**Kick-off: two-turn sail winch servo for radio-controlled yachts**

Our customer builds ready-to-sail model yachts for a large hobby manufacturer, which reopens prices every year. They need a standard-size servo that winds the sheets in and out. We plan 10,000 a year. The aim is €14 ex works, with no price rise to fall back on.

**Performance at 6 V**
- Stall torque 0.86 N·m; no-load speed 720°/s; at most 15 W.
- Steady sheet pull of 2.3 kg on a 25 mm drum.
- At least two turns of travel, set by a 1 to 2 ms pulse.
- It holds its position while powered. The supply is 4.8 to 6 V from the receiver.

**Fit**
- Tray opening 41 × 20.7 mm. Rubber mounts for 4.9 mm holes, on a 49.8 × 9 mm pattern.
- At most 30 mm below the tray's top face and 20 mm above it.
- The drum has a 25-tooth, 5.9 mm spline and an M3 screw.
- The drum cover takes four 1.6 mm holes on a 16 mm circle round the shaft, 14 mm above the servo's mounting face.
- Three-way receiver plug at 2.54 mm pitch, on at least 300 mm of lead.
- At most 65 g with the lead.

**Use**
- The wet sheet brings spray, sometimes salt, to the shaft. The servo is not immersed.
- Owners will turn the drum by hand past its range. Nothing may break, and they must be able to get the setting back by hand.

**Our shop**

We mould small plastic parts and cut small gears. The smallest reamer is 2 mm and the finest hob is module 0.3. Assembly is by hand, so parts should drop in from one side at a time and need no adjusting.

The designer's answer:

Heights are measured from the underside of the case. X runs toward the lead.

## What the sheet asks of the shaft

On a 25 mm drum the lever is 12.5 mm. The steady pull is 2.3 × 9.81 = 22.6 N, or 0.28 N·m. At stall the line pulls 0.86 / 0.0125 = 69 N, and that sizes the gears, bearings and ears.

The tray opening allows a case of 40.5 × 20.2 mm. With 1.2 mm walls and 0.5° of draft, 17.5 mm of width is left at the top of the motor bay. That width decides most of what follows.

## Four choices

| Question | Taken | Weighed | Why it loses |
|---|---|---|---|
| Reduction | four spur stages, about 81 % efficient | worm drive, which holds without current | at about 40 % it gives 10.3 mN·m × 105 × 0.4 = 0.43 N·m, half the target |
| Gear axes | gears folded back and forth on two pins | one axis per gear, in line | centres add up to 37.2 mm; with the end gears 47.5 mm, in a 40.5 mm case |
| Sensing two turns | 270° potentiometer, geared down | ten-turn potentiometer | usual bodies are about 22 mm across, and it costs more |
| Case | moulded glass-filled nylon | milled aluminium | doubles the case's estimated 15 g, so about 73 g in all, and costs machine time |

## Motor and 105:1

A 17 mm motor is the largest that fits the width. I take a plain iron-core brushed one, because the price leaves no room for a coreless motor. It is rated 13,000 rpm, 2.8 A and 11.5 mN·m at 6 V. Lead, fuse, bridge and shunt add 0.25 Ω, so it stalls at 6 / (6/2.8 + 0.25) = 2.5 A, which is 15 W and 10.3 mN·m.

Driving the empty train it should run at 12,600 rpm, and 720°/s is 120 rpm, so the ratio is 105. The output wheel can be only 16.6 mm across, which gives 40:14 at module 0.4. The other 37:1 in two stages would need wheels of 20 mm or more. It takes three: 45:11, 45:15 and 45:15 at module 0.3.

Stall torque is 10.3 × 105 × 0.95⁴ = 0.88 N·m, less about 0.02 for the seal: 0.86. More ratio costs speed and less costs torque, so there is no margin either way.

The motor's axis lies only 0.6 mm from the far gear pin. A moulded tower therefore covers the motor pinion and carries that pin, and the second wheel is a hat that fits over the tower.

The output mesh carries 882 / 8 = 110 N. With a form factor of 0.35, the root stress is 110 / (4 × 0.4 × 0.35) = 196 MPa. The third wheel sees 48 / (2.2 × 0.3 × 0.35) = 208 MPa. Both are steel. The first two wheels carry about half that or less and are brass, which cuts faster. The 2 mm reamer sets the gear bores, and the pins are 1.97 mm.

## Holding the shaft against the line

Two 6 × 10 × 2.5 mm bearings sit 7.15 mm apart, centre to centre. The upper one is in the top case. The lower one is inside the output wheel, on a hollow stud of the deck, so it adds no height. With 69 N at the shaft's end and the tooth load in the worst direction for each, the upper bearing takes about 152 N and the lower about 176 N. Bearings of this size have a static rating near 200 N; the supplier's figure must confirm it.

The stud is 5.97 mm across. At its root the stress is 176 × 1.25 / 19 = 12 MPa. Five ribs brace the boss below it.

## Counting two turns on a 270° potentiometer

I allow 2.3 turns, 828°, and gear down 4:1, which uses 207°. A single 12:48 stage has 9 mm centres and would push the 12 mm potentiometer into the motor or the end wall. Two 12:24 stages bring it back under the output.

A hairspring on the potentiometer's shaft turns it one way with an estimated 2.7 to 5.2 N·mm, against at most 2 of drag. All teeth and flats between it and the output gear then stay on one flank, and their play is no lost motion.

There is no hard stop, because the controller ends the travel. If someone forces the drum further, the spring clip between output gear and spindle clicks over by half turns. It should let go near 5 N·mm. The potentiometer's stops stand 50, which is 12.5 at the spindle.

## Pieces and processes

| Pieces | Material | Process and what it asks |
|---|---|---|
| Top case, middle case, bottom cover | PA6-GF30 | moulded; draft, even walls, long screw ways cored from both ends |
| Output gear | stainless 420 | metal injection moulded, since the spline is too fine for our hobs; tapped, hardened, seats ground |
| First and second wheel, motor pinion | brass C360 | turned, broached (wheels only), hobbed |
| Third wheel | 42CrMo4 | the same, then blackened |
| Three gear pinions | stainless 420 | turned, reamed, hobbed, hardened; pressed into their wheels by turned-down teeth |
| Gear pins | stainless 420 | cut, hardened, ground |
| Pin bushes | brass C360 | turned |
| Feedback housing and cover | PA6-GF30 | moulded; spindle bore reamed |
| Spindle, potentiometer gear; idler | acetal; PA6 | moulded |
| Drive clip, hairspring | stainless 301 strip | stamped; coiled |
| Grommet; label | TPE; PET | moulded; die cut |
| Board | FR4 | machine placed, varnished |

At 10,000 a year the moulds are shared over enough parts to beat machining. Motor, potentiometer, bearings, O-ring, idler pin, screws, foam pad and plug are bought.

## Spray, wires and current

A greased 5.8 × 1 mm O-ring runs on the 5.99 mm journal, squeezed by 17 %. The seams have no gasket.

The lead has three 1.3 mm cores, and the case squeezes its grommet. Two wires go to the motor and three to the potentiometer, all soldered. A shunt lets the controller hold the motor to 2.49 A and ease off in a lasting stall, with a resetting fuse behind it.

## Assembly and service

1. From below, fit the closed feedback unit and the motor into the middle case, and screw each to the deck from above. Then fit the wired board and grommet from below.
2. From above, drop in the pins, first gear and second gear. Add the clip, the output gear with its bearing, and the third gear.
3. Slide on the top case with its seal, bearing and bushes. Two pegs line it up with the deck.
4. Close the bottom cover with four 32 mm screws, which form their threads in the top case.

The same four screws open it to regrease the gears. The board's wires must be unsoldered to replace the motor or potentiometer.

## Check against the brief

- **Stall torque 0.86 N·m, speed 720°/s:** torque narrowly missed on paper, and both to be tested. The speed works out at the target with no margin. Under the current limit the torque works out at 10.23 × 105 × 0.95⁴ = 0.875 N·m, less 0.02 for the seal: 0.855, which is 0.6 % short on paper. The motor must give 10.3 mN·m at 2.49 A without losing speed, or the customer must be asked to take 0.855; neither is settled.
- **15 W:** to be tested. Left alone, the motor would stall at 2.507 A, and with 5 mA for the electronics that is 15.07 W. The controller must therefore use its shunt to hold the motor to 2.49 A, and the servo then draws 2.495 × 6 = 14.97 W. A 1 % shunt could be 0.025 A out, so each board's reading must be calibrated when its program is loaded. Limit and calibration belong to the software that is still to be written. The limit takes 0.7 % off a stall torque that has none to spare, so both have to be measured together before release.
- **Steady 2.3 kg:** to be tested. 0.28 N·m is a third of stall, but the winding's heat decides, and has to be worked out for about 0.9 A hauling and 0.45 A holding.
- **Two turns by pulse:** to be tested. Gearing and potentiometer allow 2.3 turns, but the controller's software is still to be written.
- **Holding, 4.8 to 6 V:** to be tested. It holds only while powered, and torque falls with voltage.
- **Tray:** to be tested. The body has 0.25 mm free on each side, and the 4.9 mm holes are on 49.8 × 9. The grommet stands out 4.5 mm, so the servo goes in tilted, lead end first; to be tried on the customer's tray.
- **Height:** met, 27.2 mm below the ears' underside with the screw heads and 16.7 mm above it. Rubbers under the ears lift the servo a little, and 3.3 mm is free above.
- **Drum, cover and plug interfaces:** met: 25 teeth on 5.9 mm with an M3 thread; four 1.6 mm holes on a 16 mm circle, 40.8 − 26.8 = 14 mm above the ears' underside; three ways at 2.54 mm.
- **Lead:** met, 335 mm.
- **65 g:** met, 58 g.
- **Spray:** to be tested. Seams and screws are unsealed, and 420 resists salt less well than most stainless steels. If water gets in or the shaft rusts, the seams need a gasket or the output gear another steel.
- **Forced past its range:** to be tested. The setting can end up one or more half turns off until the drum is forced back the other way.
- **€14:** not costed. Quotes, moulds and assembly time must be added up first, as no price rise can cover a gap. The iron-core motor, single-turn potentiometer, moulded case and brass wheels serve it.
- **10,000 a year, our tools:** tools met; no bore is reamed below 2 mm (the motor pinion's, 1.49 mm, has to be drilled) and no gear is hobbed below module 0.3. The volume isn't shown: the hours for 70,000 hobbed gears and the hand assembly are still to be added up.
- **Hand assembly:** missed in part. The case is turned over for the screws of feedback unit and motor, and the hairspring has to be wound by hand. A nest that holds motor and feedback unit under the middle case, and a winding key with a fixed stop, must be tried before release; both cost some tooling. Calibrating each board is an adjustment too, so it must run by itself as the program loads.

The nest's seats and the angle of the key's stop are still to be worked out, and the model has neither nest nor key.

design.py (build123d, millimetres) builds the pieces and their assembly, and ends with product, the parts list, where each made piece names the folder of its shop programs. Its other words: bodies: what moves as one, the first standing still; joins: how the copies of a body hold; joints: a tree, each at 0 in the pose drawn; flexible: thin and springy; couples: gears, screws, belts and cables; springs: their two ends; cables: drawn only; order: each copy with the way it comes from, and how far; show: about six seconds of the product at work; stands: false if it is held, hung or bolted down; mounted: what a wall, door or bench holds; in_place: wound, tied or threaded where it sits; yearly: how many are made in a year; spec: the ratings, loads, sizes and flows of such a product; drives: what moves each axis; tools: tool points with their payload. Part 1 of 2:

FILE: design.py
"""Two-turn digital sail winch servo, standard size.

Case pieces share one frame: Z from the underside out along the shaft, X toward the cable end.
Round pieces stand on their own z = 0.
"""
import math

from build123d import *


# ---- Case, outside
LENGTH, WIDTH = 40.5, 20.2  # at the lower seam
DRAFT = 0.5
WALL = 1.2
CORNER_R, TOP_CORNER_R, EDGE_R = 1.0, 0.5, 0.3
LOW_SEAM, HIGH_SEAM, SHOULDER, ROOF, TURRET_TOP, CAP_TOP = 5.0, 26.8, 35.5, 38.0, 39.0, 39.2
SLOPE_HIGH, SLOPE_IN = 2.6, 0.6  # the bottom cover's lower edge
RELIEF_X, RELIEF_Y, SCREW_SEAT = 15.0, 5.4, 0.9
EAR_SPAN, EAR_THICK, EAR_END_W, EAR_R = 58.0, 2.4, 19.4, 1.8
EAR_HOLE, EAR_PITCH = 4.9, (49.8, 9.0)  # standard-size servo tray, rubber mounts
NOTCH_R, NOTCH_DEEP = 4.6, 1.4
ROOF_W, ROOF_R, RAMP_FOOT, RAMP_TOP = 17.2, 9.7, -16.4, -14.6
ROOF_EDGE_R, RAMP_EDGE_R = 0.5, 0.8
TERRACE_W, TERRACE_END, TERRACE_HIGH = 18.7, -19.6, 0.25  # the low step round the label deck
TURRET_D, CAP_D, SHAFT_HOLE = 13.0, 11.4, 6.2
BOSS_CIRCLE, BOSS_D, BOSS_HOLE, BOSS_TOP, BOSS_DEEP = 16.0, 3.65, 1.6, 40.8, 3.0  # for the drum cover
LABEL_X, LABEL_SIZE, LABEL_R, LABEL_THICK, LABEL_SUNK = -7.4, (11.2, 15.6), 0.6, 0.15, 0.2
SCREW_PITCH = (35.4, 15.0)

# ---- Case, inside
DECK, DECK_UNDER = 23.3, 21.9
COLUMN_R, TOP_COLUMN_R, TRAY_COLUMN_R, INSIDE_R = 2.2, 2.0, 2.6, 0.3
LIP_THICK, LIP_HIGH, TOP_LIP_HIGH, LIP_PLAY = 0.95, 0.8, 0.5, 0.1
PEGS, PEG_D, PEG_PLAY, PEG_HIGH, PEG_BOSS = [(3.3, 7.8), (-5.3, -7.8)], 1.6, 0.03, 2.0, 3.3  # they line up the top case's bearing and bushes with the deck
SCREW_D, SCREW_LONG, SCREW_HOLE, SCREW_PILOT = 2.0, 32.0, 2.2, 1.7
SMALL_D, SMALL_LONG, SMALL_HOLE, SMALL_PILOT = 1.6, 6.0, 1.8, 1.3
LEAD_IN = 0.3
END_PLAY, GEAR_GAP, GREASE_GAP = 0.15, 0.55, 0.05  # under the top case; between wheels that pass, 0.3 with all play taken up; at thrust faces
PARTITION_PLAY, PARTITION_THICK = 0.15, 1.15
LEDGE_X, LEDGE_W, LEDGE_PROUD = (2.8, 12.4), 1.0, 0.8
TOWER_D, TOWER_SHOULDER, TOWER_NECK, TOWER_ROOM = 7.2, DECK + 3.5, 4.4, DECK + 2.3
GUSSET_ANGLES, GUSSET_LONG, GUSSET_THICK, GUSSET_SLOPE = (-120, -60, 0, 60, 120), 6.5, 1.2, 20

# ---- Gear train, 105:1, as (module, teeth, profile shift)
MOTOR_PINION, FIRST_WHEEL = (0.3, 11, 0.35), (0.3, 45, -0.35)
FIRST_PINION, SECOND_WHEEL = (0.3, 15, 0.3), (0.3, 45, -0.3)
SECOND_PINION, THIRD_WHEEL = (0.3, 15, 0.3), (0.3, 45, -0.3)
THIRD_PINION, OUTPUT_WHEEL = (0.4, 14, 0.3), (0.4, 40, -0.3)
FEEDBACK_PINION, FEEDBACK_WHEEL = (0.3, 12, 0.2), (0.3, 24, -0.2)  # twice: 4:1
PRESSURE_ANGLE, BACKLASH, MOULDED_BACKLASH = 20, 0.04, 0.02  # off each gear's teeth
FIRST_FACE, SECOND_FACE, OUTPUT_FACE, THIRD_FACE = 1.2, 1.5, 4.0, 2.2
HAT_D, HAT_BORE, HAT_CROWN = 9.4, 7.6, 1.5
STUB_PROUD, STUB_PRESS = 0.05, 0.03  # a pinion's teeth, turned down, are pressed through its wheel
TOOTH_CHAMFER = 0.35  # on the pinions' free ends; the first pinion's keeps it clear of the output wheel
GEAR_BORE = 2.0
PIN_D, PIN_SEAT, PIN_TOP, MIDDLE_PIN_FOOT, FAR_PIN_FOOT = 1.97, 2.0, 36.5, DECK - 1.6, DECK + 3.2  # the pins are shut in between blind holes
BUSH_SEAT, BUSH_PRESS, BUSH_LONG, BUSH_BOSS = 3.5, 0.03, 2.0, 5.3  # the bushes are knurled


def centres(pinion, wheel):
    return pinion[0] * (pinion[1] + wheel[1]) / 2


def tip_d(gear):
    return gear[0] * (gear[1] + 2 + 2 * gear[2])


def stub_d(pinion):
    return round(pinion[0] * (pinion[1] + 1), 1)


OUTPUT_X = 10.0
MIDDLE_X = OUTPUT_X - centres(THIRD_PINION, OUTPUT_WHEEL)
FAR_X = MIDDLE_X - centres(FIRST_PINION, SECOND_WHEEL)
MOTOR_X = MIDDLE_X - centres(MOTOR_PINION, FIRST_WHEEL)

# The stack, from the deck up; a wheel's Z is its underside
FIRST_Z = DECK + 0.3
SECOND_Z = FIRST_Z + FIRST_FACE + GEAR_GAP
FIRST_PINION_TOP = SECOND_Z + SECOND_FACE + GEAR_GAP
OUTPUT_Z = FIRST_PINION_TOP + 0.3
THIRD_Z = OUTPUT_Z + OUTPUT_FACE + GEAR_GAP
PINION_TOP = THIRD_Z + THIRD_FACE + STUB_PROUD
BUSH_Z = PINION_TOP + END_PLAY
HAT_HIGH = THIRD_Z - GEAR_GAP - SECOND_Z
HAT_DEEP = HAT_HIGH - HAT_CROWN
TOWER_TOP = SECOND_Z + HAT_DEEP - STUB_PROUD - GREASE_GAP

# ---- Output gear; its spline is finer than any hob, so it is metal injection moulded with all its teeth
SPLINE_TEETH, SPLINE_D, SPLINE_ROOT, SPLINE_CHAMFER = 25, 5.9, 5.3, 0.4  # 25T servo horn spline
SPLINE_FOOT, SHAFT_END = 38.8, 43.5
HORN_THREAD, HORN_THREAD_DEEP, HORN_DRILL, HORN_DRILL_DEEP, HORN_SINK = 3.0, 5.0, 2.5, 6.5, 3.7  # M3 horn screw
BEARING_BORE, BEARING_D, BEARING_W = 6.0, 10.0, 2.5  # MR106
BEARING_SHOULDER, BEARING_RELIEF, RELIEF_DEEP, BEARING_BOSS = 7.0, 8.8, 0.3, 12.4
SEAT_D, RECESS_D = BEARING_D - 0.05, BEARING_D - 0.01  # the outer rings are pressed into top case and gear, which takes 0.008 at most of their 0.013 to 0.02 of play
JOURNAL_D, STUD_D = BEARING_BORE - 0.01, BEARING_BORE - 0.03  # the inner rings slide onto the gear and the deck's hollow stud
UPPER_BEARING_Z, STUD_TOP = BUSH_Z + 0.2, OUTPUT_Z + BEARING_W - 0.2
SEAL_BORE, SEAL_CORD, GLAND_D, GLAND_TOP = 5.8, 1.0, 7.65, CAP_TOP - 0.6  # a greased O-ring on the ground journal, squeezed by 17%
SLOT_SIZE, SLOT_R, SLOT_DEEP = (4.1, 3.9), 0.2, 3.7  # for the drive clip

# ---- Motor
MOTOR_D, MOTOR_LONG, MOTOR_FACE = 17.0, 18.0, DECK_UNDER - 1.0
MOTOR_BOSS, MOTOR_BOSS_HIGH, MOTOR_SHAFT, MOTOR_KNURL = 4.8, 1.2, 1.5, (12, 1.46, 1.56)  # teeth, root, crest
MOTOR_SCREW_PITCH, MOTOR_SCREW_LONG, MOTOR_TAG_PITCH, MOTOR_TAG_LONG = 11.0, 4.0, 12.0, 1.3
MOTOR_PINION_Z, MOTOR_PINION_FACE, MOTOR_PINION_BORE = FIRST_Z - 0.5, 2.2, MOTOR_SHAFT - 0.01

# ---- Feedback gearbox
BOX_WALL, BOX_GAP = 1.0, 0.3
HIGH_FACE, LOW_FACE = 1.8, 2.4
BOX_TOP = DECK_UNDER - BOX_WALL
HIGH_MESH_Z = BOX_TOP - END_PLAY - HIGH_FACE
LOW_MESH_Z = HIGH_MESH_Z - BOX_GAP - LOW_FACE
BOX_FLOOR = LOW_MESH_Z - 0.2
WELL_D, WELL_DEEP = 8.0, 1.75  # the hairspring lies in the floor, on the potentiometer's face
BOX_UNDER = BOX_FLOOR - WELL_DEEP
BOX_X, BOX_W, BOX_CHAMFER = (1.3, 17.4), 15.6, 3.9
CHAMBER_D, POST_D, SPIGOT_D, SPIGOT_HIGH, SPIGOT_PLAY = 8.2, 3.4, 4.6, 0.8, 0.04
IDLER_ANGLE, FIXING_R, FIXING_ANGLES = 145, 5.9, (30, 270)
BOX_PEG_ANGLE, BOX_PEG_D, BOX_PEG_POST = 330, 1.2, 2.6  # this peg and the idler's pin locate the cover
CLOSING_AT, CLOSING_BOSS, CLOSING_Z, CLOSING_LONG, CLOSING_FLANGE = (4.1, -5.0), 3.6, BOX_TOP - 3.4, 10.0, 5.0
IDLER_PIN_D, IDLER_PIN_LONG, IDLER_PIN_PRESS, IDLER_BORE = 1.2, 8.0, 0.01, 1.25  # the pin is shut in between potentiometer and deck, and clocks the box there
SPINDLE_D, SPINDLE_HOLE, SPINDLE_FLATS, SPINDLE_Z = 2.8, 2.85, 2.2, HIGH_MESH_Z - GREASE_GAP
SPINDLE_TOP, SPINDLE_NOSE, STEADY_LONG = OUTPUT_Z + BEARING_W + RELIEF_DEEP + SLOT_DEEP - 0.35, (0.45, 0.8), 1.5  # a land in the stud steadies its top
POT_D, POT_HIGH, POT_PRESS = 12.0, 3.2, 0.1
POT_SHAFT, POT_FLAT, POT_SLIT, POT_GEAR_PRESS = 2.5, 2.0, 0.3, 0.04
POCKET_RIM = BOX_UNDER - POT_HIGH
POT_TAB_W, POT_TAG_R, POT_TAG_PITCH, POT_TAG_END = 6.4, 7.4, 1.8, BOX_UNDER - 1.8

# ---- Hairspring and drive clip, of hard strip
STRIP_THICK, STRIP_BEND = 0.15, 0.7  # the bends' radius is to the middle of the strip
# The hairspring turns the wiper's shaft one way with 2.7 to 5.2 N mm over the travel, against 2 of drag at most.
# So every tooth, flat and journal up to the output stays on one flank, and their play is no lost motion.
HAIR_W, HAIR_TURNS, HAIR_PITCH, HAIR_PRELOAD = 1.5, 7, 0.24, 350  # preload in degrees, at mid-travel
HAIR_Z, HAIR_START, HOOK_ANGLE, HOOK_LONG = BOX_UNDER + 0.1, 35, 80, 0.5  # its coils start HAIR_START round from its tab
HAIR_R = STRIP_BEND / math.sin(math.radians(HAIR_START)) + STRIP_BEND
HOOK_R = HAIR_R + HAIR_TURNS * HAIR_PITCH + 2 * STRIP_BEND + HOOK_LONG
# The clip pinches the spindle's flats with 3.3 N, and is a detent: it carries 2.4 N mm in use and clicks over at 5.
# So an output that is forced past its range strips no tooth, and it clicks back to its old setting by half turns.
CLIP_W, CLIP_LEG, CLIP_LIP = 4.0, 2.0, 0.5
CLIP_LEAN, CLIP_FLARE, CLIP_PRELOAD, CLIP_BITE = 10, 25, 4, 0.1  # three angles, and how far each leg is drawn into its flat


def polar(r, angle, about=(0, 0)):
    return about[0] + r * math.cos(math.radians(angle)), about[1] + r * math.sin(math.radians(angle))


OUTPUT_AT, MIDDLE_AT, FAR_AT, MOTOR_AT = (OUTPUT_X, 0), (MIDDLE_X, 0), (FAR_X, 0), (MOTOR_X, 0)
IDLER_AT = polar(centres(FEEDBACK_PINION, FEEDBACK_WHEEL), IDLER_ANGLE, OUTPUT_AT)
BOX_PEG = polar(FIXING_R, BOX_PEG_ANGLE, OUTPUT_AT)
FIXINGS = [polar(FIXING_R, angle, OUTPUT_AT) for angle in FIXING_ANGLES]
MOTOR_SCREWS = [(MOTOR_X, side * MOTOR_SCREW_PITCH / 2) for side in (1, -1)]
CASE_SCREWS = [(x * SCREW_PITCH[0] / 2, y * SCREW_PITCH[1] / 2) for x in (1, -1) for y in (1, -1)]
DRUM_BOSSES = [polar(BOSS_CIRCLE / 2, angle, OUTPUT_AT) for angle in range(0, 360, 90)]

# ---- Board and its solder holes
BOARD_Z, BOARD_THICK, BOARD_X, BOARD_W, BOARD_NOTCH = 7.6, 1.0, (0.8, 18.8), 17.4, (15.0, 4.8)
LEAD_HOLES = [(13.5, y) for y in (2.0, 0, -2.0)]  # ground, supply, pulse
MOTOR_HOLES = [(2.6, y) for y in (6.4, -6.4)]
POT_HOLES = [(2.4, y) for y in (1.8, 0, -1.8)]  # ground end, wiper, supply end
BRIDGE_X, BRIDGE_HIGH = 5.9, 1.1  # the transistors under the board
PAD_SIZE, PAD_FREE = (5.0, 8.0), 8.0  # foam, squeezed by a third between cover and transistors; drawn as it sits

# ---- Lead
WIRE_D, MOTOR_WIRE_D, POT_WIRE_D = 1.3, 1.0, 0.6
GROMMET_Z, GROMMET_FLANGE, GROMMET_FLANGE_THICK = 3.7, (7.6, 4.8), 1.0
GROMMET_ROOT, GROMMET_TIP, GROMMET_LONG = (5.9, 3.1), (5.1, 2.5), 4.5
GROMMET_NECK, GROMMET_KEEPER, OUTLET_W, OUTLET_FLOOR = (5.7, 3.1), (6.8, 3.8), 5.4, 2.4  # the outlet squeezes the neck onto the lead
GROMMET_GROOVE, GROMMET_INSIDE = WALL + 0.15, WALL + 1.05
PLUG_LONG, PLUG_NOSE, PLUG_SLEEVE, SLEEVE_LONG = 15.8, (2.5, 7.9), (3.0, 9.0), 5.8
PLUG_PITCH, HEADER_PIN = 2.54, 0.64  # JR receiver socket
CONTACT_SIZE, CONTACT_LONG, CRIMP_LONG = 1.6, 12.0, 3.0
PLUG = Pos(20.9, 33.7, 13.0) * Rot(12, 15, 6)
# The hank, 335 long from grommet to plug: x, y, z of the red core, and how far the black one leans to the left.
HANK = [(29.0, -1.8, 9.9, 0), (30.7, 3.2, 10.0, 10), (29.4, 9.9, 11.6, 45), (25.4, 16.2, 14.0, 75), (19.6, 21.8, 15.5, 100), (11.4, 28.8, 16.2, 110),
        (3.9, 35.4, 15.9, 110), (-3.6, 43.4, 15.8, 90), (-12.7, 51.7, 14.7, 60), (-22.2, 56.2, 15.4, 40), (-27.9, 54.3, 17.4, 30), (-30.1, 48.8, 17.4, 30),
        (-28.2, 43.2, 15.3, 25), (-22.3, 38.6, 12.1, 10), (-13.4, 36.6, 11.0, 0), (-4.9, 35.6, 11.4, -5), (4.5, 34.9, 12.6, -10), (13.1, 34.7, 9.7, -15),
        (19.7, 43.1, 5.2, -10), (26.1, 46.3, 2.9, -5), (32.3, 40.7, 2.3, 0), (28.8, 33.2, 4.2, 10), (23.2, 31.3, 6.4, 10), (15.1, 31.8, 9.1, 5),
        (5.6, 32.7, 11.2, 0), (-4.4, 32.2, 11.9, -5), (-13.9, 32.2, 11.8, -15), (-24.4, 35.0, 11.4, -20), (-33.9, 41.1, 10.7, -25), (-38.1, 48.3, 10.8, -15),
        (-35.4, 57.2, 9.2, 0), (-24.3, 57.7, 8.4, 5), (-9.5, 48.0, 11.4, 10), (5.7, 36.9, 13.8, 0), (14.7, 34.4, 13.8, -5)]
TIE = Pos(6.2, 34.0, 13.6) * Rot(0, 0, -20)
TIE_W, TIE_THICK, TIE_WIRE, TIE_STEM, TIE_TWIST = 3.4, 0.15, 0.5, (1.6, 0.9), 900
TIE_LOOP = [(-2.9, -4.2), (-0.8, -4.9), (2.0, -3.9), (3.6, -1.2), (3.6, 1.9), (1.2, 4.0), (-3.3, 2.7)]
TIE_ROOT, TIE_FORK, TIE_KNOT = (0.3, -3.1, -2.6), (2.4, -8.6, -3.0), (3.4, -11.4, -3.2)
TIE_TAILS = [(TIE_KNOT, (16.6, -11.6, -4.0), 60), (TIE_FORK, (-6.2, -12.2, -3.2), 30)]  # from, to, roll


# ---------------------------------------------------------------- sketches and features

def rise(sketch, z0, z1, lean=0.0, mode=Mode.ADD, end_r=0.0):
    """Extrudes each face of a sketch from z0 to z1, narrowing by the draft angle "lean", and rounds the far end by end_r."""
    for face in sketch.faces():
        with BuildPart() as feature:
            extrude(Pos(0, 0, z0) * face, amount=abs(z1 - z0), dir=(0, 0, z1 - z0))
            if lean:
                draft([f for f in feature.faces() if f.bounding_box().size.Z > 0.01], Plane((0, 0, z0), z_dir=(0, 0, z1 - z0)), lean)
            if end_r:
                fillet(feature.edges().filter_by_position(Axis.Z, z1 - 0.01, z1 + 0.01), end_r)
        add(feature.part, mode=mode)


def discs(d, *places):
    with BuildSketch() as sketch:
        with Locations(*places or [(0, 0)]):
            Circle(d / 2)
    return sketch.sketch


def pads(size, r, *places):
    with BuildSketch() as sketch:
        with Locations(*places or [(0, 0)]):
            RectangleRounded(*size, r) if r else Rectangle(*size)
    return sketch.sketch


def post(d, places, z0, z1, lean=0.0, mode=Mode.ADD):
    """Round bosses or cored holes, d across at z0, that narrow by the draft angle "lean" toward z1."""
    high, seat = abs(z1 - z0), (Align.CENTER, Align.CENTER, Align.MIN)
    with Locations(*[Plane((x, y, z0), x_dir=(1, 0, 0), z_dir=(0, 0, z1 - z0)) for x, y in places]):
        if lean:
            Cone(d / 2, d / 2 - high * math.tan(math.radians(lean)), high, align=seat, mode=mode)
        else:
            Cylinder(d / 2, high, align=seat, mode=mode)


def lead_in(d, places, z, way, size=LEAD_IN):
    """Chamfers the mouths of holes that start at z and run up (way = 1) or down."""
    post(d + 2 * size, places, z, z + way * (size + 0.1), 45, Mode.SUBTRACT)


def peg(d, places, z, high):
    """Locating pegs for holes d across, with a chamfered end."""
    straight = high - LEAD_IN
    post(d - PEG_PLAY, places, z, z + straight, DRAFT)
    post(d - PEG_PLAY - 2 * straight * math.tan(math.radians(DRAFT)), places, z + straight, z + high, 30)


def case_size(z, inset=0.0):
    less = 2 * (inset + abs(z - LOW_SEAM) * math.tan(math.radians(DRAFT)))
    return LENGTH - less, WIDTH - less


def room(z, inset, column_r):
    """The inside of the case at z, with a screw column in each corner."""
    with BuildSketch() as sketch:
        Rectangle(*case_size(z, inset))
        with GridLocations(SCREW_PITCH[0] + 4 * column_r, SCREW_PITCH[1] + 4 * column_r, 2, 2):
            RectangleRounded(6 * column_r, 6 * column_r, column_r, mode=Mode.SUBTRACT)
    return sketch.sketch


def half_tooth(gear, r, backlash):
    """Half the angle that an involute tooth fills at radius r."""
    module, count, shift = gear
    alpha = math.radians(PRESSURE_ANGLE)
    base = module * count / 2 * math.cos(alpha)
    thick = module * (math.pi / 2 + 2 * shift * math.tan(alpha)) - backlash
    roll = math.acos(min(base / r, 1))
    return math.degrees(thick / (module * count) + math.tan(alpha) - alpha - math.tan(roll) + roll)


def teeth(gear, backlash=BACKLASH):
    """A spur gear's outline, with one tooth on +X."""
    module, count, _ = gear
    tip = tip_d(gear) / 2
    root = tip - 2.25 * module
    radii = [root + (tip - root) * k / 4 for k in range(5)]
    half = [half_tooth(gear, r, backlash) for r in radii]
    with BuildLine() as tooth:
        near = Spline(*[polar(r, -a) for r, a in zip(radii, half)])
        far = Spline(*[polar(r, a) for r, a in zip(radii[::-1], half[::-1])])
        ThreePointArc(near @ 1, (tip, 0), far @ 0)
        ThreePointArc(far @ 1, polar(root, 180 / count), polar(root, 360 / count - half[0]))
    return Face(Wire([edge.rotate(Axis.Z, 360 * k / count) for k in range(count) for edge in tooth.edges()]))


def serration(count=SPLINE_TEETH, root=SPLINE_ROOT, crest=SPLINE_D):
    tooth = [(root, -0.42), (crest, -0.1), (crest, 0.1), (root, 0.42)]
    with BuildSketch() as spline:
        Polygon(*[polar(d / 2, (k + part) * 360 / count) for k in range(count) for d, part in tooth], align=None)
    return spline.sketch


def stub_hole(pinion):
    """Corners of the broached hole that grips a pinion by its turned-down teeth."""
    module, count, _ = pinion
    inner, outer = tip_d(pinion) / 2 - 1.9 * module, (stub_d(pinion) - STUB_PRESS) / 2
    flank = [(r, half_tooth(pinion, r, BACKLASH + STUB_PRESS / 2)) for r in (inner, (inner + outer) / 2, outer)]
    tooth = [(r, -a) for r, a in flank] + flank[::-1]
    return [polar(r, a + 360 * k / count) for k in range(count) for r, a in tooth]


def turned(profile, mode=Mode.ADD):
    """Revolves a half section, given as (diameter, z), about Z."""
    with BuildSketch(Plane.XZ) as section:
        Polygon(*[(d / 2, z) for d, z in profile], align=None)
    revolve(section.sketch, Axis.Z, mode=mode)


def course(start, heading, moves):
    """The middle line of a bent strip. A move is a straight length, or (angle, radius) for a bend to the left."""
    with BuildLine() as line:
        place, way = Vector(start), Vector(heading)
        for move in moves:
            edge = JernArc(place, way, move[1], move[0]) if isinstance(move, tuple) else Line(place, place + way * move)
            place, way = edge @ 1, edge % 1
    return line.wire()


def bent_strip(path, wide):
    """Sweeps the strip along a course; it stands on z = 0."""
    with BuildSketch(Plane(path @ 0, x_dir=(0, 0, 1), z_dir=path % 0)) as section:
        Rectangle(wide, STRIP_THICK, align=(Align.MIN, Align.CENTER))
    sweep(section.sketch, path)


def top_edges(part):
    return part.edges().group_by(Axis.Z)[-1]


# ---------------------------------------------------------------- case

def ears():
    root_x, root_y = (size / 2 for size in case_size(HIGH_SEAM))
    with BuildPart() as plate:
        with BuildSketch(mode=Mode.PRIVATE) as plan:
            half = [(EAR_SPAN / 2, -EAR_END_W / 2), (EAR_SPAN / 2, EAR_END_W / 2), (root_x - TOP_CORNER_R, root_y), (TOP_CORNER_R - root_x, root_y)]
            Polygon(*half, *[(-x, -y) for x, y in half], align=None)
            fillet([v for v in plan.vertices() if abs(v.X) > root_x], EAR_R)
            with GridLocations(EAR_SPAN + 2 * (NOTCH_R - NOTCH_DEEP), 0, 2, 1):
                Circle(NOTCH_R, mode=Mode.SUBTRACT)
            fillet([v for v in plan.vertices() if 1 < abs(v.Y) < NOTCH_R], 1.0)
        rise(plan.sketch, HIGH_SEAM, HIGH_SEAM + EAR_THICK, DRAFT)
        fillet(top_edges(plate), EDGE_R)
        holes = [(x * EAR_PITCH[0] / 2, y * EAR_PITCH[1] / 2) for x in (1, -1) for y in (1, -1)]
        post(EAR_HOLE, holes, HIGH_SEAM + EAR_THICK, HIGH_SEAM, 1, Mode.SUBTRACT)
    return plate.part


def roof():
    foot = SHOULDER - 2 * EDGE_R
    slope = (RAMP_TOP - RAMP_FOOT) / (ROOF - SHOULDER)
    with BuildPart() as deck:
        with BuildSketch(mode=Mode.PRIVATE) as plan:
            with Locations(OUTPUT_AT):
                Circle(ROOF_R)
                Rectangle(OUTPUT_X - RAMP_FOOT + 2, ROOF_W, align=(Align.MAX, Align.CENTER))
            fillet([v for v in plan.vertices() if 0 < v.X < OUTPUT_X], 1.0)
        rise(plan.sketch, foot, ROOF, 1)
        split(bisect_by=Plane((RAMP_TOP, 0, ROOF), z_dir=(1, 0, -slope)))
        fillet(top_edges(deck).sort_by(Axis.X)[0], RAMP_EDGE_R)
        fillet(top_edges(deck).sort_by(Axis.X)[-1], ROOF_EDGE_R)
    return deck.part


def turret():
    with BuildPart() as hub:
        with BuildSketch(mode=Mode.PRIVATE) as plan:
            with Locations(OUTPUT_AT):
                Circle(TURRET_D / 2)
                Rectangle(BOSS_CIRCLE + 0.6, BOSS_D - 0.2)
                Rectangle(BOSS_D - 0.2, BOSS_CIRCLE + 0.6)
            fillet(plan.vertices(), 0.5)
        rise(plan.sketch, ROOF - EDGE_R, TURRET_TOP, 1)
        fillet(top_edges(hub), EDGE_R)
        post(CAP_D, [OUTPUT_AT], TURRET_TOP, CAP_TOP, 30)
        post(BOSS_D, DRUM_BOSSES, SHOULDER - EDGE_R, BOSS_TOP, DRAFT)
        fillet(top_edges(hub), 0.2)
    return hub.part


def make_top_case():
    seat_top = UPPER_BEARING_Z + BEARING_W
    with BuildPart() as case:
        rise(pads(case_size(HIGH_SEAM), TOP_CORNER_R), HIGH_SEAM, SHOULDER, DRAFT)
        fillet(top_edges(case), EDGE_R)
        rise(pads((OUTPUT_X - TERRACE_END, TERRACE_W), TOP_CORNER_R, ((OUTPUT_X + TERRACE_END) / 2, 0)), SHOULDER - EDGE_R, SHOULDER + TERRACE_HIGH, 1, end_r=0.2)
        add([ears(), roof(), turret()])
        rise(pads([size + 0.2 for size in LABEL_SIZE], LABEL_R + 0.1, (LABEL_X, 0)), ROOF, ROOF - LABEL_SUNK, mode=Mode.SUBTRACT)
        post(BOSS_HOLE, DRUM_BOSSES, BOSS_TOP, BOSS_TOP - BOSS_DEEP, DRAFT, Mode.SUBTRACT)
        lead_in(BOSS_HOLE, DRUM_BOSSES, BOSS_TOP, -1, 0.15)
        # Gear room, peg holes, bearing seat, the O-ring's gland and bush seats
        rise(room(HIGH_SEAM, WALL, TOP_COLUMN_R), HIGH_SEAM, SHOULDER - WALL, DRAFT, Mode.SUBTRACT, INSIDE_R)
        with BuildSketch(mode=Mode.PRIVATE) as attic:
            with Locations(OUTPUT_AT):
                Circle(ROOF_R - WALL - 0.1)
                Rectangle(OUTPUT_X - RAMP_TOP - 0.4, ROOF_W - 2 * WALL, align=(Align.MAX, Align.CENTER))
        rise(attic.sketch, SHOULDER - WALL - 2 * INSIDE_R, ROOF - WALL, 1, Mode.SUBTRACT, INSIDE_R)
        with BuildPart():
            post(PEG_BOSS, PEGS, ROOF - WALL, HIGH_SEAM, DRAFT)
            rise(pads((LENGTH, WIDTH), 0, *[(0, side * (WIDTH + ROOF_W - WALL) / 2) for side in (1, -1)]), SHOULDER - WALL / 2, ROOF, mode=Mode.SUBTRACT)
        post(PEG_D, PEGS, HIGH_SEAM, SHOULDER - WALL, DRAFT, Mode.SUBTRACT)
        lead_in(PEG_D, PEGS, HIGH_SEAM, 1, 0.2)
        post(BEARING_BOSS, [OUTPUT_AT], ROOF - WALL, UPPER_BEARING_Z, 1)
        post(SEAT_D, [OUTPUT_AT], UPPER_BEARING_Z, seat_top, mode=Mode.SUBTRACT)
        post(BEARING_RELIEF, [OUTPUT_AT], seat_top, seat_top + 0.1, mode=Mode.SUBTRACT)
        post(GLAND_D, [OUTPUT_AT], seat_top, GLAND_TOP, mode=Mode.SUBTRACT)
        post(SHAFT_HOLE, [OUTPUT_AT], seat_top, CAP_TOP, mode=Mode.SUBTRACT)
        lead_in(SEAT_D, [OUTPUT_AT], UPPER_BEARING_Z, 1)
        lead_in(GLAND_D, [OUTPUT_AT], seat_top + 0.1, 1, 0.15)
        post(BUSH_BOSS, [MIDDLE_AT, FAR_AT], ROOF - WALL, UPPER_BEARING_Z, 1)
        post(BUSH_SEAT, [MIDDLE_AT, FAR_AT], UPPER_BEARING_Z, BUSH_Z + BUSH_LONG, mode=Mode.SUBTRACT)
        lead_in(BUSH_SEAT, [MIDDLE_AT, FAR_AT], UPPER_BEARING_Z, 1, 0.15)
        post(SCREW_PILOT, CASE_SCREWS, HIGH_SEAM, SHOULDER - WALL, DRAFT, Mode.SUBTRACT)
        lead_in(SCREW_PILOT, CASE_SCREWS, HIGH_SEAM, 1)
    return case.part


def gusset():
    """A rib from the lower bearing's boss to the wall, against the tooth load and the pull of the sheet."""
    top, root = OUTPUT_Z - 0.5, BEARING_SHOULDER / 2 - 0.5
    with BuildPart() as rib:
        rise(pads((GUSSET_LONG, GUSSET_THICK), 0, (root + GUSSET_LONG / 2, 0)), DECK, OUTPUT_Z, 1)
        split(bisect_by=Plane((root + 0.5, 0, top), z_dir=(-math.tan(math.radians(GUSSET_SLOPE)), 0, -1)))
    return rib.part


def make_middle_case():
    rim = WALL + LIP_PLAY + LIP_THICK
    lip_x, lip_y = case_size(HIGH_SEAM, rim - LIP_THICK / 2)
    with BuildPart() as case:
        rise(pads(case_size(LOW_SEAM), CORNER_R), LOW_SEAM, HIGH_SEAM, DRAFT)
        # Bay below the deck, with the motor's partition and the board's ledges
        rise(room(LOW_SEAM, WALL, COLUMN_R), LOW_SEAM, DECK_UNDER, DRAFT, Mode.SUBTRACT, INSIDE_R)
        with BuildSketch(mode=Mode.PRIVATE) as partition:
            with Locations(MOTOR_AT):
                Circle(MOTOR_D / 2 + PARTITION_PLAY + PARTITION_THICK)
                Rectangle(10, WIDTH)
                Circle(MOTOR_D / 2 + PARTITION_PLAY, mode=Mode.SUBTRACT)
                Rectangle(MOTOR_D, WIDTH - WALL, align=(Align.MIN, Align.CENTER), mode=Mode.INTERSECT)
        rise(partition.sketch, DECK_UNDER, BOARD_Z, DRAFT)
        ledge_y = case_size(DECK_UNDER, WALL)[1] / 2
        rise(pads((LEDGE_W, 2 * LEDGE_PROUD), 0, *[(x, side * ledge_y) for x in LEDGE_X for side in (1, -1)]), DECK_UNDER, BOARD_Z + BOARD_THICK, DRAFT)
        # Gear well above the deck, the lips behind the seam and the pegs that locate the top case
        with BuildSketch(mode=Mode.PRIVATE) as well:
            Rectangle(*case_size(HIGH_SEAM, rim))
            with Locations(*CASE_SCREWS):
                Circle(COLUMN_R, mode=Mode.SUBTRACT)
            add(discs(PEG_D + 1, *PEGS), mode=Mode.SUBTRACT)
        rise(well.sketch, HIGH_SEAM, DECK, 1, Mode.SUBTRACT, INSIDE_R)
        with BuildSketch(mode=Mode.PRIVATE) as lips:
            add(pads((SCREW_PITCH[0] - 3 * COLUMN_R, LIP_THICK), 0, (0, lip_y / 2), (0, -lip_y / 2)))
            add(pads((LIP_THICK, SCREW_PITCH[1] - 3 * COLUMN_R), 0, (lip_x / 2, 0), (-lip_x / 2, 0)))
            add(pads([PEG_BOSS + 0.4] * 2, 0, *PEGS), mode=Mode.SUBTRACT)
        rise(lips.sketch, HIGH_SEAM, HIGH_SEAM + TOP_LIP_HIGH, 3)
        peg(PEG_D, PEGS, HIGH_SEAM, PEG_HIGH)
        # Tower over the motor pinion, open toward the first wheel
        post(TOWER_D, [FAR_AT], DECK, TOWER_SHOULDER, 1)
        post(TOWER_NECK, [FAR_AT], TOWER_SHOULDER, TOWER_TOP, 1)
        post(tip_d(FIRST_WHEEL) + 0.4, [MIDDLE_AT], TOWER_TOP, DECK, DRAFT, Mode.SUBTRACT)
        post(PIN_SEAT, [FAR_AT], TOWER_TOP, FAR_PIN_FOOT, mode=Mode.SUBTRACT)
        lead_in(PIN_SEAT, [FAR_AT], TOWER_TOP, -1, 0.15)
        # Motor seat
        with BuildSketch(mode=Mode.PRIVATE) as seat:
            with Locations(MOTOR_AT):
                Circle(TOWER_D / 2)
                SlotCenterToCenter(MOTOR_SCREW_PITCH, SMALL_HOLE + 1.8, rotation=90)
        rise(seat.sketch, DECK_UNDER, MOTOR_FACE, 1)
        post(MOTOR_BOSS + 0.06, [MOTOR_AT], MOTOR_FACE, TOWER_ROOM, DRAFT, Mode.SUBTRACT)
        lead_in(MOTOR_BOSS + 0.06, [MOTOR_AT], MOTOR_FACE, 1)
        post(SMALL_HOLE, MOTOR_SCREWS + FIXINGS, MOTOR_FACE, DECK, mode=Mode.SUBTRACT)
        # Middle pin's boss
        post(PIN_SEAT + 2, [MIDDLE_AT], DECK_UNDER, MOTOR_FACE, 1)
        post(PIN_SEAT + 2, [MIDDLE_AT], DECK, FIRST_Z - STUB_PROUD, 1)
        post(PIN_SEAT, [MIDDLE_AT], FIRST_Z - STUB_PROUD, MIDDLE_PIN_FOOT, mode=Mode.SUBTRACT)
        lead_in(PIN_SEAT, [MIDDLE_AT], FIRST_Z - STUB_PROUD, -1, 0.15)
        # Hollow stud for the lower bearing, and the seat of the feedback box
        post(BEARING_SHOULDER + 0.1, [OUTPUT_AT], DECK, OUTPUT_Z, 1)
        with Locations(*[Pos(*OUTPUT_AT) * Rot(0, 0, angle) for angle in GUSSET_ANGLES]):
            add(gusset())
        post(STUD_D, [OUTPUT_AT], OUTPUT_Z, STUD_TOP - LEAD_IN)
        post(STUD_D, [OUTPUT_AT], STUD_TOP - LEAD_IN, STUD_TOP, 30)
        post(SPINDLE_D + 0.4, [OUTPUT_AT], DECK_UNDER, STUD_TOP - STEADY_LONG, DRAFT, Mode.SUBTRACT)
        post(SPINDLE_D, [OUTPUT_AT], STUD_TOP - STEADY_LONG, STUD_TOP, mode=Mode.SUBTRACT)
        lead_in(SPINDLE_D, [OUTPUT_AT], STUD_TOP - STEADY_LONG, 1, 0.1)
        post(IDLER_PIN_D + 0.1, [IDLER_AT], DECK_UNDER, BOX_UNDER + IDLER_PIN_LONG + 0.15, mode=Mode.SUBTRACT)
        post(SPIGOT_D + SPIGOT_PLAY, [OUTPUT_AT], DECK_UNDER, DECK_UNDER + SPIGOT_HIGH + 0.1, mode=Mode.SUBTRACT)
        lead_in(SPIGOT_D + SPIGOT_PLAY, [OUTPUT_AT], DECK_UNDER, 1, 0.2)
        # Screw ways, cored from both ends
        post(SCREW_HOLE + 0.3, CASE_SCREWS, LOW_SEAM, (LOW_SEAM + HIGH_SEAM) / 2, DRAFT, Mode.SUBTRACT)
        post(SCREW_HOLE + 0.3, CASE_SCREWS, HIGH_SEAM, (LOW_SEAM + HIGH_SEAM) / 2, DRAFT, Mode.SUBTRACT)
    return case.part


def make_bottom_cover():
    slope = math.degrees(math.atan(SLOPE_IN / SLOPE_HIGH))
    lip_x, lip_y = case_size(LOW_SEAM, WALL + LIP_PLAY + LIP_THICK / 2)
    with BuildPart() as cover:
        rise(pads(case_size(LOW_SEAM), CORNER_R), LOW_SEAM, SLOPE_HIGH, DRAFT)
        rise(cover.faces().sort_by(Axis.Z)[0].moved(Pos(0, 0, -SLOPE_HIGH)), SLOPE_HIGH, 0, slope)
        fillet(cover.edges().filter_by_position(Axis.Z, SLOPE_HIGH - 0.01, SLOPE_HIGH + 0.01), 3)
        fillet(cover.edges().group_by(Axis.Z)[0], EDGE_R)
        reliefs = [(x * (RELIEF_X + 5), y * (RELIEF_Y + 5)) for x in (1, -1) for y in (1, -1)]
        rise(pads((10, 10), COLUMN_R - 0.2, *reliefs), 0, SCREW_SEAT, 5, Mode.SUBTRACT)
        # Tray, its floor stepped up over the reliefs
        with BuildPart(mode=Mode.SUBTRACT):
            rise(room(LOW_SEAM, WALL, TRAY_COLUMN_R), LOW_SEAM, WALL, 3, end_r=INSIDE_R)
            rise(pads([10 + 2 * WALL] * 2, COLUMN_R - 0.2 + WALL, *reliefs), 0, SCREW_SEAT + WALL, 5, Mode.SUBTRACT)
        post(SCREW_HOLE + 0.1, CASE_SCREWS, LOW_SEAM, SCREW_SEAT, 1, Mode.SUBTRACT)
        # Lips locate it in the middle case; the tall pair stops the board if the lead is pulled
        middle, long = sum(LEDGE_X) / 2, LEDGE_X[1] - LEDGE_X[0] + 2
        rise(pads((long, LIP_THICK + 0.6), 0, (middle, lip_y / 2 + 0.3), (middle, -lip_y / 2 - 0.3)), WALL, LOW_SEAM, DRAFT)
        rise(pads((long - 0.2, LIP_THICK), 0, (middle, lip_y / 2 - 0.05), (middle, -lip_y / 2 + 0.05)), WALL, BOARD_Z - END_PLAY, DRAFT)
        rise(pads((LIP_THICK + 0.6, 6), 0, (-lip_x / 2 - 0.3, 0)), WALL, LOW_SEAM, DRAFT)
        rise(pads((LIP_THICK, 5.8), 0, (-lip_x / 2 + 0.05, 0)), WALL, LOW_SEAM + LIP_HIGH, DRAFT)
        rise(pads((4 * WALL, OUTLET_W), 0, (LENGTH / 2 - WALL / 2, 0)), LOW_SEAM, OUTLET_FLOOR, 1, Mode.SUBTRACT)
    return cover.part


def make_label():
    with BuildPart() as label:
        rise(pads(LABEL_SIZE, LABEL_R), 0, LABEL_THICK)
    return label.part


def ribbon_slot():
    with BuildSketch() as slot:
        with GridLocations(WIRE_D, 0, 3, 1):
            Circle(WIRE_D / 2)
        Rectangle(2 * WIRE_D, 0.7 * WIRE_D)
    return slot.sketch


def make_grommet():
    """The lead runs along Z; z = 0 is the outside of the case."""
    with BuildPart() as grommet:
        rise(pads(GROMMET_FLANGE, 0.7), 0, GROMMET_FLANGE_THICK)
        fillet(top_edges(grommet), EDGE_R)
        with BuildSketch(Plane.XY.offset(GROMMET_FLANGE_THICK)):
            RectangleRounded(*GROMMET_ROOT, 0.9)
        with BuildSketch(Plane.XY.offset(GROMMET_LONG)):
            RectangleRounded(*GROMMET_TIP, 0.9)
        loft()
        fillet(grommet.faces().filter_by(Plane.XY).sort_by(Axis.Z)[1].inner_wires()[0].edges(), 0.4)
        rise(pads(GROMMET_NECK, 0.3), 0, -GROMMET_GROOVE)
        rise(pads(GROMMET_KEEPER, 0.5), -GROMMET_GROOVE, -GROMMET_INSIDE)
        rise(ribbon_slot(), GROMMET_LONG, -GROMMET_LONG, -DRAFT, Mode.SUBTRACT)
    return grommet.part


# ---------------------------------------------------------------- gear train

def clip_slot(z, lean=0.0):
    rise(pads(SLOT_SIZE, SLOT_R), z, z + SLOT_DEEP, lean, Mode.SUBTRACT)
    with BuildSketch(Plane.XY.offset(z)) as mouth:
        RectangleRounded(*[size + 2 * LEAD_IN for size in SLOT_SIZE], SLOT_R + LEAD_IN)
    extrude(mouth.sketch, LEAD_IN + 0.1, taper=45, mode=Mode.SUBTRACT)


def make_output_gear():
    shoulder, spline_foot, end = (z - OUTPUT_Z for z in (UPPER_BEARING_Z - END_PLAY, SPLINE_FOOT, SHAFT_END))
    recess = BEARING_W + RELIEF_DEEP
    with BuildPart() as gear:
        rise(serration(), spline_foot, end)
        turned([(SPLINE_D - 2 * SPLINE_CHAMFER, end), (SPLINE_D + 2, end - SPLINE_CHAMFER - 1), (SPLINE_D + 2, end)], Mode.SUBTRACT)
        turned([(0, OUTPUT_FACE), (BEARING_SHOULDER, OUTPUT_FACE), (BEARING_SHOULDER, shoulder), (JOURNAL_D, shoulder), (JOURNAL_D, spline_foot - 0.2), (SPLINE_D + 0.02, spline_foot), (0, spline_foot)])
        rise(teeth(OUTPUT_WHEEL), 0, OUTPUT_FACE)
        # Recess for the lower bearing, and the drive clip's slot
        turned([(0, 0), (RECESS_D + 2 * LEAD_IN, 0), (RECESS_D, LEAD_IN), (RECESS_D, BEARING_W), (BEARING_RELIEF, BEARING_W), (BEARING_RELIEF, recess), (0, recess)], Mode.SUBTRACT)
        clip_slot(recess)
        turned([(0, end), (HORN_SINK, end), (HORN_THREAD, end - (HORN_SINK - HORN_THREAD) / 2), (HORN_THREAD, end - HORN_THREAD_DEEP), (HORN_DRILL, end - HORN_THREAD_DEEP),
                (HORN_DRILL, end - HORN_DRILL_DEEP), (0, end - HORN_DRILL_DEEP - 0.75)], Mode.SUBTRACT)
    return gear.part


def wheel_on(pinion, gear, face, hat=False):
    with BuildPart() as wheel:
        rise(teeth(gear), 0, face)
        if hat:
            turned([(0, face), (HAT_D, face), (HAT_D, HAT_HIGH - LEAD_IN), (HAT_D - 2 * LEAD_IN, HAT_HIGH), (0, HAT_HIGH)])
            post(HAT_BORE, [(0, 0)], 0, HAT_DEEP, mode=Mode.SUBTRACT)
        with BuildSketch():
            Polygon(*stub_hole(pinion), align=None)
        extrude(amount=HAT_HIGH, mode=Mode.SUBTRACT)
    return wheel.part


def make_first_wheel():
    return wheel_on(FIRST_PINION, FIRST_WHEEL, FIRST_FACE)


def make_second_wheel():
    return wheel_on(SECOND_PINION, SECOND_WHEEL, SECOND_FACE, hat=True)


def make_third_wheel():
    return wheel_on(THIRD_PINION, THIRD_WHEEL, THIRD_FACE)


# Pinions stand on their stubs: (gear, length of the stub, whole length)
FIRST_PINION_SIZES = (FIRST_PINION, FIRST_FACE + STUB_PROUD, FIRST_PINION_TOP - FIRST_Z + STUB_PROUD)
SECOND_PINION_SIZES = (SECOND_PINION, HAT_CROWN + STUB_PROUD, PINION_TOP - SECOND_Z - HAT_DEEP + STUB_PROUD)
THIRD_PINION_SIZES = (THIRD_PINION, THIRD_FACE + STUB_PROUD, PINION_TOP - FIRST_PINION_TOP - GREASE_GAP)


def stub_pinion(gear, stub, long):
    with BuildPart() as pinion:
        rise(teeth(gear), 0, long)
        turned([(stub_d(gear) - 0.4, 0), (stub_d(gear), 0.2), (stub_d(gear), stub), (2 * tip_d(gear), stub), (2 * tip_d(gear), 0)], Mode.SUBTRACT)
        turned([(tip_d(gear) - 2 * TOOTH_CHAMFER, long), (tip_d(gear) + 2, long - TOOTH_CHAMFER - 1), (tip_d(gear) + 2, long)], Mode.SUBTRACT)
        post(GEAR_BORE, [(0, 0)], 0, long, mode=Mode.SUBTRACT)
        lead_in(GEAR_BORE, [(0, 0)], 0, 1, 0.15)
        lead_in(GEAR_BORE, [(0, 0)], long, -1, 0.15)
    return pinion.part


def make_first_pinion():
    return stub_pinion(*FIRST_PINION_SIZES)


def make_second_pinion():
    return stub_pinion(*SECOND_PINION_SIZES)


def make_third_pinion():
    return stub_pinion(*THIRD_PINION_SIZES)


def make_motor_pinion():
    with BuildPart() as pinion:
        rise(teeth(MOTOR_PINION), 0, MOTOR_PINION_FACE)
        post(MOTOR_PINION_BORE, [(0, 0)], 0, MOTOR_PINION_FACE, mode=Mode.SUBTRACT)
        lead_in(MOTOR_PINION_BORE, [(0, 0)], MOTOR_PINION_FACE, -1, 0.15)
    return pinion.part


def plain_pin(d, long):
    with BuildPart() as pin:
        post(d, [(0, 0)], 0, long)
        chamfer(pin.edges().filter_by(GeomType.CIRCLE), 0.15)
    return pin.part


def make_middle_pin():
    return plain_pin(PIN_D, PIN_TOP - MIDDLE_PIN_FOOT)


def make_far_pin():
    return plain_pin(PIN_D, PIN_TOP - FAR_PIN_FOOT)


def make_pin_bush():
    d = BUSH_SEAT + BUSH_PRESS
    with BuildPart() as bush:
        turned([(GEAR_BORE + 0.3, 0), (d, 0), (d, BUSH_LONG - 0.15), (d - 0.3, BUSH_LONG), (GEAR_BORE, BUSH_LONG), (GEAR_BORE, 0.15)])
    return bush.part


# ---------------------------------------------------------------- feedback gearbox

def box_plan():
    with BuildSketch() as plan:
        with Locations((sum(BOX_X) / 2, 0)):
            Rectangle(BOX_X[1] - BOX_X[0], BOX_W)
        chamfer(plan.vertices().group_by(Axis.X)[-1], BOX_CHAMFER)
        fillet(plan.vertices(), 1.5)
        with Locations(IDLER_AT):
            Circle(CHAMBER_D / 2 + BOX_WALL - 0.05)
    return plan.sketch

def make_feedback_housing():
    pocket = POT_D - POT_PRESS
    with BuildPart() as housing:
        rise(box_plan(), BOX_UNDER, BOX_FLOOR, 1)
        rise(discs(CHAMBER_D + 2 * BOX_WALL - 0.2, OUTPUT_AT, IDLER_AT), BOX_FLOOR, BOX_TOP, DRAFT)
        post(POST_D, FIXINGS, BOX_FLOOR, BOX_TOP, DRAFT)
        post(BOX_PEG_POST, [BOX_PEG], BOX_FLOOR, BOX_TOP, DRAFT)
        peg(BOX_PEG_D, [BOX_PEG], BOX_TOP, BOX_WALL - 0.1)
        rise(discs(CHAMBER_D, OUTPUT_AT, IDLER_AT), BOX_TOP, BOX_FLOOR, DRAFT, Mode.SUBTRACT)
        # The hairspring's well, and the notch that its hook fills
        post(WELL_D, [OUTPUT_AT], BOX_FLOOR, BOX_UNDER, DRAFT, Mode.SUBTRACT)
        notch = Pos(*OUTPUT_AT) * Rot(0, 0, HOOK_ANGLE) * pads((HOOK_R + 0.25, 2 * STRIP_BEND + STRIP_THICK), 0.3, (HOOK_R / 2 + 0.125, 0))
        rise(notch, BOX_UNDER, BOX_FLOOR, mode=Mode.SUBTRACT)
        rise(notch, BOX_FLOOR, BOX_TOP, -1, Mode.SUBTRACT)
        post(CLOSING_BOSS, [CLOSING_AT], BOX_FLOOR, CLOSING_Z, 1)
        # The potentiometer's pocket; the gap for its tab keeps it from turning, and the closing screw's flange keeps it in
        post(POT_D + 2 * BOX_WALL + 0.2, [OUTPUT_AT], BOX_UNDER, POCKET_RIM, DRAFT)
        post(CLOSING_BOSS, [CLOSING_AT], BOX_UNDER, POCKET_RIM, DRAFT)
        post(pocket, [OUTPUT_AT], POCKET_RIM, BOX_UNDER, mode=Mode.SUBTRACT)
        post(pocket + 0.3, [OUTPUT_AT], POCKET_RIM, POCKET_RIM + 2, 5, Mode.SUBTRACT)
        rise(pads((POT_D / 2, POT_TAB_W + 0.25), 0, (OUTPUT_X + POT_D / 2, 0)), POCKET_RIM, BOX_UNDER, 1, Mode.SUBTRACT)
        post(IDLER_PIN_D - IDLER_PIN_PRESS, [IDLER_AT], BOX_FLOOR, BOX_UNDER, mode=Mode.SUBTRACT)
        lead_in(IDLER_PIN_D - IDLER_PIN_PRESS, [IDLER_AT], BOX_FLOOR, -1, 0.1)
        post(SMALL_PILOT, FIXINGS, BOX_TOP, BOX_UNDER, mode=Mode.SUBTRACT)
        lead_in(SMALL_PILOT, FIXINGS, BOX_TOP, -1, 0.2)
        post(SMALL_HOLE, [CLOSING_AT], POCKET_RIM, CLOSING_Z, mode=Mode.SUBTRACT)
    return housing.part


def make_feedback_cover(bore=SPINDLE_HOLE):
    with BuildPart() as cover:
        rise(box_plan(), BOX_TOP, DECK_UNDER, 1)
        post(SPIGOT_D, [OUTPUT_AT], DECK_UNDER, DECK_UNDER + SPIGOT_HIGH, 1)
        post(CLOSING_BOSS, [CLOSING_AT], BOX_TOP, CLOSING_Z, 1)
        post(SMALL_PILOT, [CLOSING_AT], CLOSING_Z, DECK_UNDER, mode=Mode.SUBTRACT)
        lead_in(SMALL_PILOT, [CLOSING_AT], CLOSING_Z, 1, 0.2)
        post(SMALL_HOLE, FIXINGS, BOX_TOP, DECK_UNDER, mode=Mode.SUBTRACT)
        post(bore, [OUTPUT_AT], BOX_TOP, DECK_UNDER + SPIGOT_HIGH, mode=Mode.SUBTRACT)
        lead_in(SPINDLE_HOLE, [OUTPUT_AT], BOX_TOP, 1, 0.15)
        for d, place in ((IDLER_PIN_D, IDLER_AT), (BOX_PEG_D, BOX_PEG)):
            post(d, [place], BOX_TOP, DECK_UNDER, mode=Mode.SUBTRACT)
            lead_in(d, [place], BOX_TOP, 1, 0.15)
    return cover.part


def make_feedback_spindle():
    journal, flats, top = (z - SPINDLE_Z for z in (DECK_UNDER + SPIGOT_HIGH, STUD_TOP + 0.1, SPINDLE_TOP))
    with BuildPart() as spindle:
        rise(teeth(FEEDBACK_PINION, MOULDED_BACKLASH), 0, HIGH_FACE)
        post(SPINDLE_D, [(0, 0)], HIGH_FACE, journal)
        post(SPINDLE_D, [(0, 0)], journal, top, DRAFT)
        nose = SPINDLE_D - 2 * SPINDLE_NOSE[0] - 0.2
        turned([(nose, top), (nose + 4 * SPINDLE_NOSE[0], top - 2 * SPINDLE_NOSE[1]), (nose + 4 * SPINDLE_NOSE[0], top)], Mode.SUBTRACT)
        rise(pads((2 * SPINDLE_D, SPINDLE_FLATS), 0, (0, SPINDLE_FLATS), (0, -SPINDLE_FLATS)), flats, top, mode=Mode.SUBTRACT)
    return spindle.part


def make_feedback_idler(bore=IDLER_BORE):
    wheel = HIGH_MESH_Z - BOX_FLOOR
    with BuildPart() as idler:
        rise(teeth(FEEDBACK_PINION, MOULDED_BACKLASH), 0, wheel)
        rise(teeth(FEEDBACK_WHEEL, MOULDED_BACKLASH), wheel, wheel + HIGH_FACE)
        post(bore, [(0, 0)], 0, wheel + HIGH_FACE, mode=Mode.SUBTRACT)
        lead_in(IDLER_BORE, [(0, 0)], 0, 1, 0.15)
    return idler.part


def flatted(less=0.0):
    """The section of the potentiometer's shaft, with its flat toward +X."""
    with BuildSketch() as section:
        Circle((POT_SHAFT - less) / 2)
        with Locations((POT_FLAT - (POT_SHAFT + less) / 2, 0)):
            Rectangle(POT_SHAFT, POT_SHAFT, align=(Align.MIN, Align.CENTER), mode=Mode.SUBTRACT)
    return section.sketch


def make_potentiometer_gear():
    """Keyed by the shaft's flat, and pushed down to its shoulder."""
    with BuildPart() as gear:
        rise(teeth(FEEDBACK_WHEEL, MOULDED_BACKLASH), 0, LOW_FACE)
        rise(flatted(POT_GEAR_PRESS), 0, LOW_FACE, mode=Mode.SUBTRACT)
        chamfer(gear.faces().sort_by(Axis.Z)[0].inner_wires()[0].edges(), 0.15)
    return gear.part


# From the tab in the shaft's slit, through half turns that widen, to the hook
HAIR_TAB = (-1.1, 0)
HAIR_COILS = [(180, HAIR_R + HAIR_PITCH * (2 * k + 1) / 4) for k in range(2 * HAIR_TURNS)]
HAIR_MOVES = [STRIP_BEND / math.tan(math.radians(HAIR_START)) - HAIR_TAB[0], (90 + HAIR_START, STRIP_BEND), *HAIR_COILS,
              (-90, STRIP_BEND), HOOK_LONG, (-180, STRIP_BEND), HOOK_LONG + 0.3]


def make_hairspring():
    with BuildPart() as spring:
        bent_strip(course(HAIR_TAB, (1, 0), HAIR_MOVES), HAIR_W)
    return spring.part


# From one lip over the back to the other; the back's length brings the legs onto the flats
CLIP_BACK = (SPINDLE_FLATS - 2 * CLIP_BITE + STRIP_THICK
             + 2 * CLIP_LEG * math.sin(math.radians(CLIP_LEAN)) + 2 * STRIP_BEND * (1 - 2 * math.cos(math.radians(CLIP_LEAN))))
CLIP_SIDE = [(90 + CLIP_LEAN, STRIP_BEND), CLIP_LEG, (-CLIP_LEAN - CLIP_FLARE, STRIP_BEND), CLIP_LIP]


def make_drive_clip():
    """The middle of its back lies on X, and its legs point toward +Y."""
    with BuildPart() as clip:
        bent_strip(course((0, 0), (1, 0), [CLIP_BACK / 2, *CLIP_SIDE]), CLIP_W)
        mirror(about=Plane.YZ)
    return clip.part


def board_outline():
    (x0, x1), y, (notch_x, notch_y) = BOARD_X, BOARD_W / 2, BOARD_NOTCH
    with BuildSketch() as plan:
        Polygon((x0, -y), (notch_x, -y), (notch_x, -notch_y), (x1, -notch_y), (x1, notch_y), (notch_x, notch_y), (notch_x, y), (x0, y), align=None)
        fillet([v for v in plan.vertices() if abs(v.X - notch_x) < 0.01 and abs(v.Y) < y - 0.01], 1.5)
    return plan.sketch


def make_board():
    with BuildPart() as board:
        rise(board_outline(), 0, BOARD_THICK)
    return board.part


# ---------------------------------------------------------------- bought parts

def make_motor():
    """Front face on z = 0."""
    with BuildPart() as motor:
        post(MOTOR_D, [(0, 0)], -MOTOR_LONG, 0)
        fillet(motor.edges().filter_by(GeomType.CIRCLE), 0.4)
        post(MOTOR_BOSS, [(0, 0)], 0, MOTOR_BOSS_HIGH)
        post(6, [(0, 0)], -MOTOR_LONG, -MOTOR_LONG - 1.2, 20)
        rise(pads((1.6, 0.3), 0, (0, MOTOR_TAG_PITCH / 2), (0, -MOTOR_TAG_PITCH / 2)), -MOTOR_LONG, -MOTOR_LONG - MOTOR_TAG_LONG)
        post(SMALL_D, [(0, y) for _, y in MOTOR_SCREWS], 0, -3, mode=Mode.SUBTRACT)
        post(MOTOR_SHAFT + 0.04, [(0, 0)], MOTOR_BOSS_HIGH, -MOTOR_LONG, mode=Mode.SUBTRACT)
    return motor.part


def make_motor_shaft():
    seat = MOTOR_PINION_Z - MOTOR_FACE
    with BuildPart() as shaft:
        post(MOTOR_SHAFT, [(0, 0)], 0.05 - MOTOR_LONG, seat + MOTOR_PINION_FACE)
        chamfer(top_edges(shaft), 0.15)
        rise(serration(*MOTOR_KNURL), seat + 0.2, seat + MOTOR_PINION_FACE - 0.3)
    return shaft.part


def make_potentiometer():
    """Mounting face on z = 0."""
    with BuildPart() as pot:
        post(POT_D, [(0, 0)], -POT_HIGH, 0)
        rise(pads((POT_TAG_R + 0.7, POT_TAB_W), 0.4, ((POT_TAG_R + 0.7) / 2, 0)), -1.2, 0)
        rise(pads((0.3, 0.9), 0, *[(POT_TAG_R, k * POT_TAG_PITCH) for k in (-1, 0, 1)]), -1.2, POT_TAG_END - BOX_UNDER)
        post(POT_SHAFT + 0.04, [(0, 0)], 0, 0.5 - POT_HIGH, mode=Mode.SUBTRACT)
    return pot.part


def make_potentiometer_shaft():
    shoulder, end = LOW_MESH_Z - BOX_UNDER, SPINDLE_Z - GREASE_GAP - BOX_UNDER
    with BuildPart() as shaft:
        post(POT_SHAFT, [(0, 0)], 0.55 - POT_HIGH, shoulder)
        rise(flatted(), shoulder, end)
        chamfer(top_edges(shaft), 0.15)
        rise(pads((2 * POT_SHAFT, POT_SLIT), 0), end, HAIR_Z - BOX_UNDER, mode=Mode.SUBTRACT)
    return shaft.part


def make_shaft_seal():
    with BuildPart() as ring:
        Torus((SEAL_BORE + SEAL_CORD) / 2, SEAL_CORD / 2)
    return ring.part


def make_bearing_inner():
    with BuildPart() as ring:
        turned([(BEARING_BORE + 0.3, 0), (7.2, 0), (7.2, BEARING_W), (BEARING_BORE + 0.3, BEARING_W), (BEARING_BORE, BEARING_W - 0.15), (BEARING_BORE, 0.15)])
    return ring.part


def make_bearing_outer():
    half = [(7.26, 0.3), (8.9, 0.3), (8.9, 0), (BEARING_D - 0.3, 0), (BEARING_D, 0.15)]
    with BuildPart() as ring:
        turned(half + [(d, BEARING_W - z) for d, z in half[::-1]])
    return ring.part
